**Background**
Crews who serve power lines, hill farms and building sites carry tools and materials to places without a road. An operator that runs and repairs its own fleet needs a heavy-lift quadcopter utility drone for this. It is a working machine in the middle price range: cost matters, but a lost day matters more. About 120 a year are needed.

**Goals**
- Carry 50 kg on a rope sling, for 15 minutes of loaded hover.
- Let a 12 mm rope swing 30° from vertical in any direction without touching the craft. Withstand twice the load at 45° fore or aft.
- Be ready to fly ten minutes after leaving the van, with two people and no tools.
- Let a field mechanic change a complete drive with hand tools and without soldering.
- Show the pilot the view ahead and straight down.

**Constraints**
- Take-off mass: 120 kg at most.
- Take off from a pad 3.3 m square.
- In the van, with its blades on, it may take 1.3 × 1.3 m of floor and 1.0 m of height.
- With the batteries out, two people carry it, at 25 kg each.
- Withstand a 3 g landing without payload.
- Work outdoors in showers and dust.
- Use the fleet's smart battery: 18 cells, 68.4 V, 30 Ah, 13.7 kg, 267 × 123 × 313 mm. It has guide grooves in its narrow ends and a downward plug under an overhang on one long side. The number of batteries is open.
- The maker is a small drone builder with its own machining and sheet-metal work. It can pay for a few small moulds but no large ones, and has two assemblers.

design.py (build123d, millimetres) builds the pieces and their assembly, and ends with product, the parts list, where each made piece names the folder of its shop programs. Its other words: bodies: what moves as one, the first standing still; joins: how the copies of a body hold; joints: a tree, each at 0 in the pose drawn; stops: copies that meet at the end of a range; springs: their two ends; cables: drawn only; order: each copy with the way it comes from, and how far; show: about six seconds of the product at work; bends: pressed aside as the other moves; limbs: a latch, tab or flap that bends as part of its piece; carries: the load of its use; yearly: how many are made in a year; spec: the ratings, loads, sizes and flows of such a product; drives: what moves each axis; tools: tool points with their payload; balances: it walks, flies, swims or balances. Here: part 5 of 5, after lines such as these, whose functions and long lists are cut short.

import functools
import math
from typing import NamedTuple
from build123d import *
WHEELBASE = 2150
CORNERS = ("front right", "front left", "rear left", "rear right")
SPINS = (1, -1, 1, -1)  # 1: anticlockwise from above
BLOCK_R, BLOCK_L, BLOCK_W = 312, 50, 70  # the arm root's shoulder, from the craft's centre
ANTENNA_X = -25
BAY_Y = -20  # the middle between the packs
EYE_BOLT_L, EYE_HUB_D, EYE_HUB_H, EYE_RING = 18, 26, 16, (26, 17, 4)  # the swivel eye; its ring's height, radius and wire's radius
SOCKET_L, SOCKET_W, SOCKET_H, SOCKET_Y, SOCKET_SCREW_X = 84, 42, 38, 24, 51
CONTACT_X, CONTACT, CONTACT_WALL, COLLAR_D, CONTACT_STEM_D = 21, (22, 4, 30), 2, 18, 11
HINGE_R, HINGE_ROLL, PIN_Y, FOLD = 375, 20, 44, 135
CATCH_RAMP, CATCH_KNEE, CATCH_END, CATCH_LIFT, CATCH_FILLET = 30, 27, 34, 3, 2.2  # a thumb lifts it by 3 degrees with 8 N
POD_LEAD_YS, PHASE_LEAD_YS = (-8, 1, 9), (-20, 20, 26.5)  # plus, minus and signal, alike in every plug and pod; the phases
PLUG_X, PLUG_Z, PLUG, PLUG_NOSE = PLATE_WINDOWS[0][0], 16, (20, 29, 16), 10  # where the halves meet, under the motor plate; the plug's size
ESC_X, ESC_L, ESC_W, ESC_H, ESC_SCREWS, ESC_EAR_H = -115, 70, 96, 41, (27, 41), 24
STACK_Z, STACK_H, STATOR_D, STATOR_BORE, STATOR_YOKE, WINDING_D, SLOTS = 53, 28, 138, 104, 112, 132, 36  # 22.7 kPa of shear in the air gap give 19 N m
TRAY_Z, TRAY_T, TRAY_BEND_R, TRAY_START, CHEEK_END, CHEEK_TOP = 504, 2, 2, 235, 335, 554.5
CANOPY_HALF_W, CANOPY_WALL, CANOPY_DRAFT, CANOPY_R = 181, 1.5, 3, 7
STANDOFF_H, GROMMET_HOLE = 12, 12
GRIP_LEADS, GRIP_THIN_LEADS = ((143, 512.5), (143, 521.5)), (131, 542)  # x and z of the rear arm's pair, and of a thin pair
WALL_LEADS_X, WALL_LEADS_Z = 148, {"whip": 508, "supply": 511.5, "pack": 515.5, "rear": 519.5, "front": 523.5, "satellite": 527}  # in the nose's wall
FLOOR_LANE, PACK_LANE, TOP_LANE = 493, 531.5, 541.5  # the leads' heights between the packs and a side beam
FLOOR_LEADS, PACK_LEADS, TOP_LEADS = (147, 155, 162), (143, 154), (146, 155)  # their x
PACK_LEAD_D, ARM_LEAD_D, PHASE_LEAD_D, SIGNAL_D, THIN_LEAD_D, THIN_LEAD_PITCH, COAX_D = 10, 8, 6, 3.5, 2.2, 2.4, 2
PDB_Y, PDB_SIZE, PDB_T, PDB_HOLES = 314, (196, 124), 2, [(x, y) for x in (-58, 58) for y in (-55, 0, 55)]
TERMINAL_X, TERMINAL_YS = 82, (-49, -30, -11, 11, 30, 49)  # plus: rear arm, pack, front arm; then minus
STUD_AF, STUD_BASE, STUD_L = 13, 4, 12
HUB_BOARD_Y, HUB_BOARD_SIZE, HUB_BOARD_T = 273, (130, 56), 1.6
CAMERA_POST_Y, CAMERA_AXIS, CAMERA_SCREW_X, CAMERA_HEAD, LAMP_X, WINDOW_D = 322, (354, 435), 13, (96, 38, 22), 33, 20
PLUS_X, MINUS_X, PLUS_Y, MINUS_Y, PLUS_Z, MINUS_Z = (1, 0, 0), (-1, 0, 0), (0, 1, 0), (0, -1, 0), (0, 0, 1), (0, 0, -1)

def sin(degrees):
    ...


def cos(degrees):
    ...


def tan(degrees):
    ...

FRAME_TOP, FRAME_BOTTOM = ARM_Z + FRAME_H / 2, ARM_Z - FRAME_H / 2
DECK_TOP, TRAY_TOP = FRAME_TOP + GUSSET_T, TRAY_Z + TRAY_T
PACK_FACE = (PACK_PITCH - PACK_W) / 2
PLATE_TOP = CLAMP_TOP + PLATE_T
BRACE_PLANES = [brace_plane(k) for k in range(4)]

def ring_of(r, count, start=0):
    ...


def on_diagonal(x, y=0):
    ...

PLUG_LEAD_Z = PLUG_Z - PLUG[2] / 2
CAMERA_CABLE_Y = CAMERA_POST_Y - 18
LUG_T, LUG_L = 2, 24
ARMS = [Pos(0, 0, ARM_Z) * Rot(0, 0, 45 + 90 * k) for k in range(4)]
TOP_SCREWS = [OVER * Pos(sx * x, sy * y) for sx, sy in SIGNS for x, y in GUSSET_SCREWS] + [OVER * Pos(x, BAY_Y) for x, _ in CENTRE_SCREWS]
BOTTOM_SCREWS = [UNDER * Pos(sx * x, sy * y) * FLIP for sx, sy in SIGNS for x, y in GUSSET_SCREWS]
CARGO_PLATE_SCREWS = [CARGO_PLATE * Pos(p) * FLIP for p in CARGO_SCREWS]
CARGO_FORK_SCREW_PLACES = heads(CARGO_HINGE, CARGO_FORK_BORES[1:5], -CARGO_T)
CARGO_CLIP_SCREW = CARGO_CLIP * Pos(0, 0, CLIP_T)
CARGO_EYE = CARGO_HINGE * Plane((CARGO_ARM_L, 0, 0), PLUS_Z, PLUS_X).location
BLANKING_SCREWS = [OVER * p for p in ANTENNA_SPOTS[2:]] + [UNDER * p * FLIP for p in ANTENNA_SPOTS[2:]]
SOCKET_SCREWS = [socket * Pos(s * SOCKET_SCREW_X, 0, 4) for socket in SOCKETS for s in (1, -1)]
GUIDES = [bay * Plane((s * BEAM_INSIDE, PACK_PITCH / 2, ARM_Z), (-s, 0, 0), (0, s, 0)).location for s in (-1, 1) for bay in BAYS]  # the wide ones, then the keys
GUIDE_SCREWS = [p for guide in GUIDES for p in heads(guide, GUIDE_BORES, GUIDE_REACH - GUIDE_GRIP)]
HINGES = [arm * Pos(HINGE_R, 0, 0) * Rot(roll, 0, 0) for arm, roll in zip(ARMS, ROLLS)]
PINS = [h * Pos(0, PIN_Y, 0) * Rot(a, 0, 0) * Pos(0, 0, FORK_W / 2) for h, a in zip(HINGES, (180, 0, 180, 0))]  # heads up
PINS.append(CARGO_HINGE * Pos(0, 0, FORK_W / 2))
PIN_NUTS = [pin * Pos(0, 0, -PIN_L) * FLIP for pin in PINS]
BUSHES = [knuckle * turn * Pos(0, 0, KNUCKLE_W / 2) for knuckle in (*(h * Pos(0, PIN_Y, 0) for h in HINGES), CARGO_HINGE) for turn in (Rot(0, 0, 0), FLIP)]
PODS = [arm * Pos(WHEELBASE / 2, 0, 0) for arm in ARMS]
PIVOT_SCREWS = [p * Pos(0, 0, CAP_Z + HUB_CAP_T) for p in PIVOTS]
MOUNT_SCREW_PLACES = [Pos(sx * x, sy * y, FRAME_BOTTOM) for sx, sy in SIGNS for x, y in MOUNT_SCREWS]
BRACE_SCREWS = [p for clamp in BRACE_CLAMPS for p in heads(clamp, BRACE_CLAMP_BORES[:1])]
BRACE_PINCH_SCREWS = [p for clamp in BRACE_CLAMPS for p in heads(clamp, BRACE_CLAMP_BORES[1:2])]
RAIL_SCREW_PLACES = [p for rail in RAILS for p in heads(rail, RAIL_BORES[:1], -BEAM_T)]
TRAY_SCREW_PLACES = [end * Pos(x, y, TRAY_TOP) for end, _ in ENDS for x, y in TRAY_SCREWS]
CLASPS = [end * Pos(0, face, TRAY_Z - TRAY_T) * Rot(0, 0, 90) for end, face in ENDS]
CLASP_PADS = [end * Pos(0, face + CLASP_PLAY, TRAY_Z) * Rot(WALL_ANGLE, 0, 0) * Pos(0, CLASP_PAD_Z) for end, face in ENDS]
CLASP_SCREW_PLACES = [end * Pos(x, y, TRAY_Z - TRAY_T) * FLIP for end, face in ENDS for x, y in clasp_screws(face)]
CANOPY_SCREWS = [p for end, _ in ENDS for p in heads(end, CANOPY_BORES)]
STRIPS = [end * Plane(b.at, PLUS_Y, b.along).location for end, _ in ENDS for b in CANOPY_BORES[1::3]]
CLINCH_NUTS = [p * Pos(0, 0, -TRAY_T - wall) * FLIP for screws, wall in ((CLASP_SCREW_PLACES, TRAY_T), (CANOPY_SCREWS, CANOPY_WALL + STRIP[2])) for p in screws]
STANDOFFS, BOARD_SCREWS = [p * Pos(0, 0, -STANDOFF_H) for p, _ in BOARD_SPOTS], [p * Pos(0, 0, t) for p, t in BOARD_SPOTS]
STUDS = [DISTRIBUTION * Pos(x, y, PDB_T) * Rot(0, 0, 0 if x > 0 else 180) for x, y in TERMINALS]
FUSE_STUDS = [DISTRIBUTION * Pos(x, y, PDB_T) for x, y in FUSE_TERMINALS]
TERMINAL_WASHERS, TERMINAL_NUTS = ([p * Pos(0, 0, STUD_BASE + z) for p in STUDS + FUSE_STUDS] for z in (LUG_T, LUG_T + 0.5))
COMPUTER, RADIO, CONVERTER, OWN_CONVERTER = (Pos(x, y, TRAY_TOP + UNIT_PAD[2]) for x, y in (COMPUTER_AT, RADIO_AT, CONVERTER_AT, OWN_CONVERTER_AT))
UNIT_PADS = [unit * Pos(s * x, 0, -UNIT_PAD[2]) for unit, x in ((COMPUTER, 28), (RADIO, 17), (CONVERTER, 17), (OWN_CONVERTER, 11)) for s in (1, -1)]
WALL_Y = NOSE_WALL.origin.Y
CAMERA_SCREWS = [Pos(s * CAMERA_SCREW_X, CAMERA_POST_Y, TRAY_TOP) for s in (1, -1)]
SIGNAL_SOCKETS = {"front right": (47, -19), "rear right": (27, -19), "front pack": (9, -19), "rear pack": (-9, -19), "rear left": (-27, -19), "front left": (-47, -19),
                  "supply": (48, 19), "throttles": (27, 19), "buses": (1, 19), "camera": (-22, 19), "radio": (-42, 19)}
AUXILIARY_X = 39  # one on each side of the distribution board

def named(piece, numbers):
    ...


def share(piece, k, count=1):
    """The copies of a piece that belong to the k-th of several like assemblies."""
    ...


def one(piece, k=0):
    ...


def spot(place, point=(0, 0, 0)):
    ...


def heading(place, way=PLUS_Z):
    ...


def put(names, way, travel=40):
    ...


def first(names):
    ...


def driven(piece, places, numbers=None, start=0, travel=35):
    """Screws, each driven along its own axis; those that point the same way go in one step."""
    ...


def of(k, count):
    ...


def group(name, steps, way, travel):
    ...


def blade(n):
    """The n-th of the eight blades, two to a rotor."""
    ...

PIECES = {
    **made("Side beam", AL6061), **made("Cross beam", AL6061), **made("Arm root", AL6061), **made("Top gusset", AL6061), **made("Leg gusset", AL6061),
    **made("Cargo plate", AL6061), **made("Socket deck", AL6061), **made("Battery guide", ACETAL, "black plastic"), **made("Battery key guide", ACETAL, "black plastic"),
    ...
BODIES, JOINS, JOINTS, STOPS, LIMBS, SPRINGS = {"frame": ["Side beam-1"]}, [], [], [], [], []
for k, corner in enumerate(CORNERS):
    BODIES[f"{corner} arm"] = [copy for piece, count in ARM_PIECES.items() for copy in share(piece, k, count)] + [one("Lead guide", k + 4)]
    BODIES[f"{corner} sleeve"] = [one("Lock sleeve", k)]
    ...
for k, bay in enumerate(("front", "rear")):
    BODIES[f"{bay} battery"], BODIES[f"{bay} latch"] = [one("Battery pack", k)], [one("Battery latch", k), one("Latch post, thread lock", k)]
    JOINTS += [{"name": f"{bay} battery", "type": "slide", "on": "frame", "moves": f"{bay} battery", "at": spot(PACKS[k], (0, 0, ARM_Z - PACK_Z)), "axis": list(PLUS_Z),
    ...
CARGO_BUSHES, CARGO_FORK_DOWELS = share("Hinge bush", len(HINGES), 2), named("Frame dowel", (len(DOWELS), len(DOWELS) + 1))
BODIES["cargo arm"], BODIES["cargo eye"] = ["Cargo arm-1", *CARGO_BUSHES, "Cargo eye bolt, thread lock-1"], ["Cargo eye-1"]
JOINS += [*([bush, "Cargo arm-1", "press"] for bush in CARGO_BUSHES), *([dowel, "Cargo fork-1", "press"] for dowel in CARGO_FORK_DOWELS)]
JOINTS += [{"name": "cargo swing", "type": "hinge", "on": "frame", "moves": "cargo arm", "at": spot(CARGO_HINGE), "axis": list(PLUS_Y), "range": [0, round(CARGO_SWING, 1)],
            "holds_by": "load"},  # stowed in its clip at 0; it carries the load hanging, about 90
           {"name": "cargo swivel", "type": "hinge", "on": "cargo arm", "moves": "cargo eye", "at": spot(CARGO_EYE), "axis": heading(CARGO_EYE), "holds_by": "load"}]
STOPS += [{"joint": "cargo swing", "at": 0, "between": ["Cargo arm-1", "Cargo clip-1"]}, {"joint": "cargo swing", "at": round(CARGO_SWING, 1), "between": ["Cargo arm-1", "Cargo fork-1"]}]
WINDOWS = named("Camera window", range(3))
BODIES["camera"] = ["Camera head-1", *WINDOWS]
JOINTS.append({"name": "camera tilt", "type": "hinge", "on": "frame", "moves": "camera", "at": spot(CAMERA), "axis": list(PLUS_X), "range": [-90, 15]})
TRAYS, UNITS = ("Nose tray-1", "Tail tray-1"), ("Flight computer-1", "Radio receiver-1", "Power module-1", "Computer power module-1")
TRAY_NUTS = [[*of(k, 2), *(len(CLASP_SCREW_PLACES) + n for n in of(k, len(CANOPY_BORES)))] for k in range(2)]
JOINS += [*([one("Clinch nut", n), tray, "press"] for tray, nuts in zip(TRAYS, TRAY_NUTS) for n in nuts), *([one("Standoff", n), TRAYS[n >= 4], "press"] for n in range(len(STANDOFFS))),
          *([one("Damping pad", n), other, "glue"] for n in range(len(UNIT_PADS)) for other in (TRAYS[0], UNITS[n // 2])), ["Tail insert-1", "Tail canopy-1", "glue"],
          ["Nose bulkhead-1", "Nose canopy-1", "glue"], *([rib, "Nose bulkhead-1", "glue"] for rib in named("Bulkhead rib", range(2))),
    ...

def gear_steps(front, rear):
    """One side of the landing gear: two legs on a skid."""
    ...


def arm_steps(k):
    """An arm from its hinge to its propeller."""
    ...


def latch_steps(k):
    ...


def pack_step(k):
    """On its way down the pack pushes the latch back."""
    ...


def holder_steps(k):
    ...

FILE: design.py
def brace_steps(name, right, left):
    steps = [first(f"{name}-1"), put(one("Brace eye", right), PLUS_X), put(one("Brace eye", left), MINUS_X)]
    return group(name.lower(), steps, -BRACE_PLANES[right].y_dir, 40)


def tray_steps(k, standoffs):
    steps = [first(TRAYS[k]), *driven("Clinch nut", CLINCH_NUTS, TRAY_NUTS[k], travel=10), put(named("Standoff", standoffs), MINUS_Z, 20), put(("Nose gasket-1", "Tail gasket-1")[k], PLUS_Z, 70),
             *group(f"clasp {k + 1}", [first(one("Canopy clasp", k)), *driven("Clasp pad", CLASP_PADS, [k], travel=50)], heading(CLASPS[k], PLUS_X), 60), *driven("Canopy screw, nylon patch lock", CLASP_SCREW_PLACES, of(k, 2))]
    return group(TRAYS[k].lower()[:-2], steps, PLUS_Z, 80)


def cargo_arm_steps():
    """The arm covers two of the cargo plate's screws, and goes in after them."""
    k = len(HINGES)
    arm = [first("Cargo arm-1"), *driven("Hinge bush", BUSHES, of(k, 2), travel=15), put(["Cargo eye bolt, thread lock-1", "Cargo eye-1"], PLUS_X)]
    return [put("Cargo clip-1", MINUS_Z), *driven("Cargo clip screw, thread lock", [CARGO_CLIP_SCREW], travel=50), *group("cargo arm", arm, MINUS_Z, 50),
            *driven("Hinge pin", PINS, [k], travel=70), *driven("Hinge nut", PIN_NUTS, [k], travel=20)]


FRAME_SCREW, CARGO_SCREW, EVERY = "Frame screw, thread lock", "Cargo screw, thread lock", range(4)
ORDER = [
    first("Cargo fork-1"), put(CARGO_FORK_DOWELS, PLUS_Z, 20), put("Cargo plate-1", PLUS_Z), *driven(CARGO_SCREW, CARGO_FORK_SCREW_PLACES, start=len(CARGO_PLATE_SCREWS)),
    put(named("Side beam", range(2)) + ["Cross beam-3"], PLUS_Z, 80), *driven(CARGO_SCREW, CARGO_PLATE_SCREWS), *cargo_arm_steps(),
    put(named("Leg gusset", EVERY), MINUS_Z), put(named("Cross beam", range(2)) + named("Arm root", EVERY), PLUS_Z, 80),
    put(named("Frame dowel", range(16)), MINUS_Z, 20), *driven(FRAME_SCREW, BOTTOM_SCREWS, start=len(TOP_SCREWS)),
    *(put(one(("Battery guide", "Battery key guide")[n // 2], n % 2), heading(GUIDES[n], PLUS_X), 20) for n in EVERY), *driven("Guide screw, thread lock", GUIDE_SCREWS, travel=60),
    put(named("Tray rail", range(2)), PLUS_Y), put(named("Tray rail", (2, 3)), MINUS_Y), *driven("Rail screw, thread lock", RAIL_SCREW_PLACES, travel=45),
    *group("right gear", gear_steps(0, 3), MINUS_Z, 60), *group("left gear", gear_steps(1, 2), MINUS_Z, 60),
    *driven(FRAME_SCREW, MOUNT_SCREW_PLACES, start=len(TOP_SCREWS + BOTTOM_SCREWS), travel=80),
    *brace_steps("Front brace", 0, 1), *brace_steps("Rear brace", 3, 2), *driven("Brace screw, thread lock", BRACE_SCREWS), *driven("Brace clamp screw, thread lock", BRACE_PINCH_SCREWS),
    put(named("Top gusset", EVERY) + ["Socket deck-1"], PLUS_Z), put(named("Frame dowel", range(16, 32)), PLUS_Z, 20), *driven(FRAME_SCREW, TOP_SCREWS), *driven("Blanking screw, thread lock", BLANKING_SCREWS),
    *(put([one("Battery socket", k), *share("Battery contact", k, 2)], PLUS_Z) for k in range(2)), *driven("Socket screw, thread lock", SOCKET_SCREWS, travel=50), *latch_steps(0), *latch_steps(1),
    *(step for k in EVERY for step in holder_steps(k)), *(step for k in EVERY for step in arm_steps(k)),
    *tray_steps(0, range(4)), *tray_steps(1, range(4, len(STANDOFFS))), put("Grommet-1", PLUS_Z, 15),
    put(["Camera bracket-1", "Camera head-1"], MINUS_Z), put(WINDOWS, PLUS_Y, 10), *driven("Tray screw, thread lock", TRAY_SCREW_PLACES + CAMERA_SCREWS),
    *group("distribution", [first("Distribution board-1"), *driven("Terminal stud", STUDS + FUSE_STUDS)], PLUS_Z, 60),
    put("Signal board-1", PLUS_Z, 60), *driven("Board screw, thread lock", BOARD_SCREWS), put(named("Damping pad", range(len(UNIT_PADS))), PLUS_Z), put(list(UNITS), PLUS_Z, 60), put(named("Lead comb", range(2)), PLUS_Z, 70),
    put(named("Satellite antenna", range(2)), PLUS_Z), put(named("Radio antenna", range(2)), MINUS_Z, 15),
    # With the leads laid, their lugs are bolted down from above, and the walls go over them.
    put(named("Battery lead lug", range(4)) + named("Arm lead lug", range(8)) + named("Arm fuse", EVERY), PLUS_Z), *driven("Terminal spring washer", TERMINAL_WASHERS), *driven("Terminal nut", TERMINAL_NUTS),
    *driven("Terminal boot", STUDS), *driven("Fuse cap", FUSE_STUDS),
    put(named("Cord grip", range(2)) + ["Nose bay wall-1"], PLUS_Z, 70), put("Tail bay wall-1", PLUS_Z, 70), put(named("Corner seal", range(2)), PLUS_Z),
    *group("nose", [first("Nose bulkhead-1"), put(named("Bulkhead rib", range(2)), MINUS_Y), put("Nose canopy-1", PLUS_Z, 160)], (0, -sin(CANOPY_DRAFT), cos(CANOPY_DRAFT)), 160),
    put("Tail canopy-1", (0, sin(CANOPY_DRAFT), cos(CANOPY_DRAFT)), 120), put("Tail insert-1", PLUS_Z), *(put(one("Canopy strip", n), heading(STRIPS[n], MINUS_Z), 10) for n in EVERY),
    *driven("Canopy screw, nylon patch lock", CANOPY_SCREWS, start=len(CLASP_SCREW_PLACES), travel=12),
    put(named("Hub journal", range(8)), PLUS_Z), put(named("Hub disc spring", range(8)), PLUS_Z), put(named("Hub washer", range(8)), PLUS_Z), put([blade(n) for n in range(8)], PLUS_Z),
    put(named("Hub washer", range(8, 16)), PLUS_Z), put(named("Hub cap", EVERY), PLUS_Z), *driven("Pivot screw, thread lock", PIVOT_SCREWS, travel=40), pack_step(0), pack_step(1)]


BEND = 3.2  # a cable's bends, in diameters
RED_LEAD, BLACK_LEAD, GREY_LEAD, PHASE_LEADS = "#c02020 rubber", "black rubber", "#707274 rubber", ("#e0a020 rubber", "#2050c0 rubber", "black rubber")
COIL_START, COIL_L, COIL_R = 130, 336, 21
ESC_FACE = ESC_X + ESC_L / 2


def cable(d, finish, corners, side=1, arm=(), body=None):
    """A cable by its corners, each bent to a radius. side -1 mirrors it; arm: the corners that lie past the fold."""
    points = [Vector(side * x, y, z) for x, y, z in map(tuple, (*corners, *arm))]
    ways = [(b - a).normalized() for a, b in zip(points, points[1:])]
    stations = [(0, points[0], ways[0])]
    for n, (before, after) in enumerate(zip(ways, ways[1:]), 1):
        run = max(1, BEND * d * tan(before.get_angle(after) / 2))
        stations += [(n, points[n] - before * run, before), (n, points[n] + after * run, after)]
    stations.append((len(ways), points[-1], ways[-1]))
    kept = [s for s, t in zip(stations, stations[1:]) if (t[1] - s[1]).length > 1.5] + stations[-1:]
    return {"d": d, "finish": finish, "through": [["frame" if n < len(corners) else body, [round(v, 2) for v in p], [round(v, 4) for v in way]] for n, p, way in kept]}


def thin_leads(corners, pitch, signals=True):
    """Plus and minus side by side, with the signal lead between them."""
    finishes = (RED_LEAD, GREY_LEAD, BLACK_LEAD) if signals else (RED_LEAD, BLACK_LEAD)
    shifts = [Vector(pitch) * ((len(finishes) - 1) / 2 - n) for n in range(len(finishes))]
    return [cable(THIN_LEAD_D, finish, [*(Vector(p) + shift for p in corners[:-1]), Vector(corners[-1]) + Vector(shift.X, 0)]) for finish, shift in zip(finishes, shifts)]


def in_arm(k, r, y, z):
    return (ARMS[k] * Pos(r, y, z)).position


def along_arm(k, side, y, z, pod_y):
    """A lead's corners in an arm, as far as its plug: three loose turns in the tube hold 120 mm of slack, of which the fold takes 80.
    In a left arm the leads make half a turn more, and so reach the plug in the same order."""
    pod, quarters, plug_y = WHEELBASE / 2, 12 if side > 0 else 14, side * pod_y
    coil = [(HINGE_R + COIL_START + COIL_L * n / quarters, *p) for n, p in enumerate(ring_of(COIL_R, 4, math.degrees(math.atan2(z, y))) * 4)][:quarters + 1]
    end = [(pod - 205, side * y, side * z), (pod - 170, plug_y, side * z), (pod - 130, plug_y, PLUG_LEAD_Z), (pod + PLUG_X - PLUG[0] / 2, plug_y, PLUG_LEAD_Z)]
    return [in_arm(k, *p) for p in ((HINGE_R + 60, y, z), (HINGE_R + 100, y, z), *coil, *end)]


def in_pod(k, d, finish, corners):
    return cable(d, finish, [], 1, [(PODS[k] * Pos(p)).position for p in corners], f"{CORNERS[k]} arm")


def arm_lead(d, finish, corners, side, k, y, z, pod_y):
    """From the frame to the plug in the right arm k, or in its twin on the left; and on from its socket to the speed controller."""
    root, twin, high = [in_arm(k, r, y, z) for r in (BLOCK_R - 18, HINGE_R - 30)], k if side > 0 else k ^ 1, PLATE_TOP + d / 2
    pigtail = [(x, pod_y, high) for x in (PLUG_X - PLUG[0] / 2, ESC_FACE)]
    return [cable(d, finish, [*corners, *root], side, along_arm(k, side, y, z, pod_y), f"{CORNERS[twin]} arm"), in_pod(twin, d, finish, pigtail)]


def from_lug(n, barrel, x, z):
    """Out of the n-th lug on the right, as far as x and z."""
    y = -PDB_Y - TERMINAL_YS[n]
    return [(TERMINAL_X + LUG_L, y, TRAY_Z + STANDOFF_H + PDB_T + STUD_BASE + barrel / 2 + 0.2), (x, y, z)]


def from_socket(name, z):
    """Up from a socket of the signal board."""
    x, y = SIGNAL_SOCKETS[name]
    return [(x, HUB_BOARD_Y + y, TRAY_Z + STANDOFF_H + HUB_BOARD_T), (x, HUB_BOARD_Y + y, z)]


def into_port(unit, x, depth, z, run):
    """Into a socket in a unit's rear wall."""
    return [tuple((unit * Pos(x, y - depth / 2, z)).position) for y in (-run, 3)]


def through_wall(name, run=12):
    """Out of the nose's bay, through the slit on the right."""
    return [(WALL_LEADS_X, WALL_Y + s * run, WALL_LEADS_Z[name]) for s in (1, -1)]


def to_socket(side, pole, x, z):
    """A pack lead from the alley to its contact; the right pair feeds the rear socket, the left pair the front one."""
    y = BAY_Y - side * SOCKET_Y
    return [(x, -180, PACK_LANE), (x, y - 66, PACK_LANE), (x, y, z), (pole * CONTACT_X, y, z), (pole * CONTACT_X, y, FRAME_TOP - 1)]


def data_lead(side):
    """From the signal board to a pack's socket: on the right to the front one, on the left to the rear one."""
    y, clear, over = BAY_Y + side * SOCKET_Y, BAY_Y + side * (PACK_FACE - 10), FLOOR_LANE + 5
    lane = [(146, 204, 514), (147, 176, FLOOR_LANE), (FLOOR_LEADS[1], 135, FLOOR_LANE), (FLOOR_LEADS[1], clear + 42, FLOOR_LANE), (FLOOR_LEADS[1], clear, over)]
    return cable(SIGNAL_D, GREY_LEAD, [*from_socket("front pack", 550), (128, 263, 550), *through_wall("pack", 24), *lane, (0, clear, over), (0, clear, 535), (0, y, 535), (0, y, DECK_TOP)], side)

def auxiliary_pair(side, to_unit):
    """From a fused socket of the distribution board, along the floor lane, to a power module."""
    x, z = GRIP_THIN_LEADS
    corners = [(AUXILIARY_X, -PDB_Y, TRAY_Z + STANDOFF_H + PDB_T), (AUXILIARY_X, -PDB_Y, 548), (x, -262, z), (x, -226, z), (133, -216, 503), (142, -200, FLOOR_LANE), (FLOOR_LEADS[0], -180, FLOOR_LANE),
               (FLOOR_LEADS[0], 135, FLOOR_LANE), (139, 174, FLOOR_LANE), (139, 208, 508), *reversed(through_wall("supply", 14))]
    return thin_leads([*((side * x, y, z) for x, y, z in corners), *to_unit], (2.4, -1.2), False)


def antenna_coax(z, drop):
    return [(*on_diagonal(ANTENNA_X), z), (*on_diagonal(ANTENNA_X), z + drop), (175, 183, z + drop)]


# Supply rails
#   68.4 V (78 V full), about 210 A in loaded hover, 530 A for seconds at full thrust: two packs in parallel, each with its own fuse and protection board,
#     through a blade socket and 25 mm2 leads to the distribution board. The packs compare their voltages over CAN before they switch on. Taking both out isolates the craft.
#   12 V, 2 A: the computer power module, from a fused socket of the distribution board, straight to the flight computer's first input; it feeds nothing else.
#   12 V, 5 A: the power module, from the other fused socket, to the signal board, and from there by a fuse each to radio, camera and the flight computer's second input.
# Drivers and inputs
#   Rotor motors: a 200 A speed controller in each pod; 16 mm2 plus and minus from the distribution board, with a 160 A fuse in the plus, and a five-core lead (throttle, CAN, ground) from the signal board,
#     all through the screw-locked plug under the motor plate; three 10 mm2 phase leads. They sense the rotor from the windings: no encoder, no brake.
#   Flight computer: the throttles go by one plug of the signal board and CAN by another, and either commands the drives.
#   Radio, camera with its lamps and tilt servo: 12 V plus and minus and a signal lead each from the signal board.
#   Packs: a CAN lead from each socket to the signal board reports charge, current, temperature and trips; the craft arms only with both packs on.
#   Antennas: a coaxial lead each, satellite antennas to the flight computer, whips to the radio.
#   Stop: the radio's disarm switch, and loss of both throttle and CAN, cut all four drives.
# Each signal lead has several cores and ends in the latching plug of its socket, and a braided sleeve bundles the leads at each fold; none of these is drawn
CABLES = []
for side in (1, -1):
    (rear_x, minus_z), (_, plus_z) = GRIP_LEADS
    plus_y, minus_y, signal_y = POD_LEAD_YS
    CABLES += [
        *arm_lead(ARM_LEAD_D, RED_LEAD, [*from_lug(0, 7.5, rear_x, plus_z), (rear_x, -188, plus_z), (179, -188, plus_z)], side, 3, -6.4, 4.5, plus_y),
        *arm_lead(ARM_LEAD_D, BLACK_LEAD, [*from_lug(3, 7.5, 150, 514), (rear_x, -270, minus_z), (rear_x, -188, minus_z), (179, -188, minus_z)], side, 3, -6.4, -4.5, minus_y),
        cable(PACK_LEAD_D, RED_LEAD, [*from_lug(1, 9, PACK_LEADS[0], PACK_LANE), (PACK_LEADS[0], -212, PACK_LANE), *to_socket(side, 1, 147, 513)], side),
        cable(PACK_LEAD_D, BLACK_LEAD, [*from_lug(4, 9, 160, 528), (PACK_LEADS[1], -270, PACK_LANE), (PACK_LEADS[1], -205, PACK_LANE), *to_socket(side, -1, 159, 502)], side),
        *arm_lead(ARM_LEAD_D, RED_LEAD, [*from_lug(2, 7.5, TOP_LEADS[0], TOP_LANE), (TOP_LEADS[0], 60, TOP_LANE), (146, 131, 530), (155, 156, 514)], side, 0, -1, -4.5, plus_y),
        *arm_lead(ARM_LEAD_D, BLACK_LEAD, [*from_lug(5, 7.5, TOP_LEADS[1], TOP_LANE), (TOP_LEADS[1], 60, TOP_LANE), (155, 131, 535), (162, 160, 524)], side, 0, -1, 4.5, minus_y),
        *arm_lead(SIGNAL_D, GREY_LEAD, [*from_socket("front right", 538), (128, 255, 538), *through_wall("front", 15), (150, 188, 522), (176, 188, 517)], side, 0, 8.5, 0, signal_y),
        *arm_lead(SIGNAL_D, GREY_LEAD, [*from_socket("rear right", 544), (128, 259, 544), *through_wall("rear", 20), (153, 200, 513), (154, 176, FLOOR_LANE), (FLOOR_LEADS[2], 135, FLOOR_LANE),
                                        (FLOOR_LEADS[2], -160, FLOOR_LANE), (180, -178, 509)], side, 3, 3.5, 0, signal_y),
        data_lead(side),
        cable(COAX_D, BLACK_LEAD, [*antenna_coax(DECK_TOP - 10, -8), (154, 198, 533), *reversed(through_wall("satellite", 10)), (152, 268, 556), (62, 305, 552), (14, 312, 545), *into_port(COMPUTER, 14, 54, 13, 10)], side)]
WHIP = [*antenna_coax(FRAME_BOTTOM + 6, 8), (157, 196, 503), *reversed(through_wall("whip", 7))]
CABLES += [
    cable(COAX_D, BLACK_LEAD, [*WHIP, (-112, WALL_Y + 7, WALL_LEADS_Z["whip"]), *into_port(RADIO, 0, 66, 10, 10)]),
    cable(COAX_D, BLACK_LEAD, [*WHIP, (126, WALL_Y + 7, WALL_LEADS_Z["whip"]), *((-x, y, z) for x, y, z in into_port(RADIO, -14, 66, 10, 8))], -1),
    *auxiliary_pair(1, [(132, 256, 514), *into_port(CONVERTER, 7, 66, 12, 9)]),
    *auxiliary_pair(-1, [(-156, 262, 512), (-146, 286, 537), (-90, 312, 537), *into_port(OWN_CONVERTER, -7, 50, 9, 16)]),
    *thin_leads([*reversed(into_port(OWN_CONVERTER, 7, 50, 9, 22)), *into_port(COMPUTER, -28, 54, 13, 12)], (0, 0, 2.4), False),
    *thin_leads([*from_socket("supply", 541), (74, 292, 541), (74, 254, 526), *into_port(CONVERTER, -7, 66, 12, 13)], (2.6, -2.6), False),
    *thin_leads([*from_socket("throttles", 542), (28, 309, 542), *into_port(COMPUTER, 28, 54, 13, 13)], (2.4, 0)),
    cable(THIN_LEAD_D, GREY_LEAD, [*from_socket("buses", 548), (0, 311, 548), *into_port(COMPUTER, 0, 54, 13, 11)]),  # a flat lead
    *thin_leads([*from_socket("radio", 540), (-74, 292, 540), (-74, 255, 524), *into_port(RADIO, 14, 66, 10, 12)], (2.4, 2.4)),
    *thin_leads([*from_socket("camera", 540), (0, CAMERA_CABLE_Y, 540), (0, CAMERA_CABLE_Y, TRAY_Z - 14), (0, CAMERA_POST_Y - 8, TRAY_Z - 26)], (THIN_LEAD_PITCH, 0))]
for k in EVERY:
    for finish, y in zip(PHASE_LEADS, PHASE_LEAD_YS):
        coil, lying = -math.sqrt((STATOR_YOKE / 2 + 1) ** 2 - y * y), PLATE_TOP + PHASE_LEAD_D / 2
        CABLES.append(in_pod(k, PHASE_LEAD_D, finish, ((ESC_FACE, y, lying), (coil - 6, y, lying), (coil + 1, y, STACK_Z - 3))))

HOVER = {f"{corner} rotor": spin for corner, spin in zip(CORNERS, SPINS)}
product = {
    "name": "Heavy-lift cargo quadcopter drone",
    "yearly": 120,
    "pieces": PIECES,
    "bodies": BODIES,
    "joins": JOINS,
    "joints": JOINTS,
    "stops": STOPS,
    "limbs": LIMBS,
    "bends": [["Cargo clip-1", "Cargo arm-1"]],
    "springs": SPRINGS,
    "drives": [
        *({"joint": f"{corner} rotor", "by": [one("Motor stator", k), one("Motor magnet ring", k)], "rated": 19, "peak": 38, "speed": 2450 * 6} for k, corner in enumerate(CORNERS)),
        {"joint": "camera tilt", "by": ["Camera bracket-1", "Camera head-1"], "rated": 0.1, "peak": 0.25, "speed": 300}],
    "tools": [{"on": "Cargo eye-1", "at": spot(CARGO_EYE, (0, 0, EYE_RING[0] + EYE_RING[1] - EYE_RING[2])), "payload_kg": 50}],
    "balances": True,
    "carries": [{"on": ["Cargo eye-1"], "newtons": 490}],
    "cables": CABLES,
    "order": ORDER,
    "show": [
        {"move": {**{rotor: 720 * spin for rotor, spin in HOVER.items()}, "cargo swing": 90}, "seconds": 1.5},
        {"move": {**{rotor: 2520 * spin for rotor, spin in HOVER.items()}, "camera tilt": -80}, "seconds": 2, "steady": True},
        {"move": {**{rotor: 2880 * spin for rotor, spin in HOVER.items()}, "camera tilt": 0, "cargo swing": 0, **{limb["name"]: CATCH_LIFT for limb in LIMBS}}, "seconds": 1},
        {"move": {joint: 2880 * HOVER.get(joint, 0) + value for fold in JOINTS if "fold" in fold["name"] for joint, value in fold["after"].items()}, "seconds": 1},
        {"move": {**{f"{corner} fold": FOLD for corner in CORNERS}, **{limb["name"]: 0 for limb in LIMBS}}, "seconds": 2}],
    "spec": {"grams": 57900, "volts": 68.4, "watts": 14500, "run_hours": 0.25, "use": "vehicle, outdoor", "rpm": 1800},
}
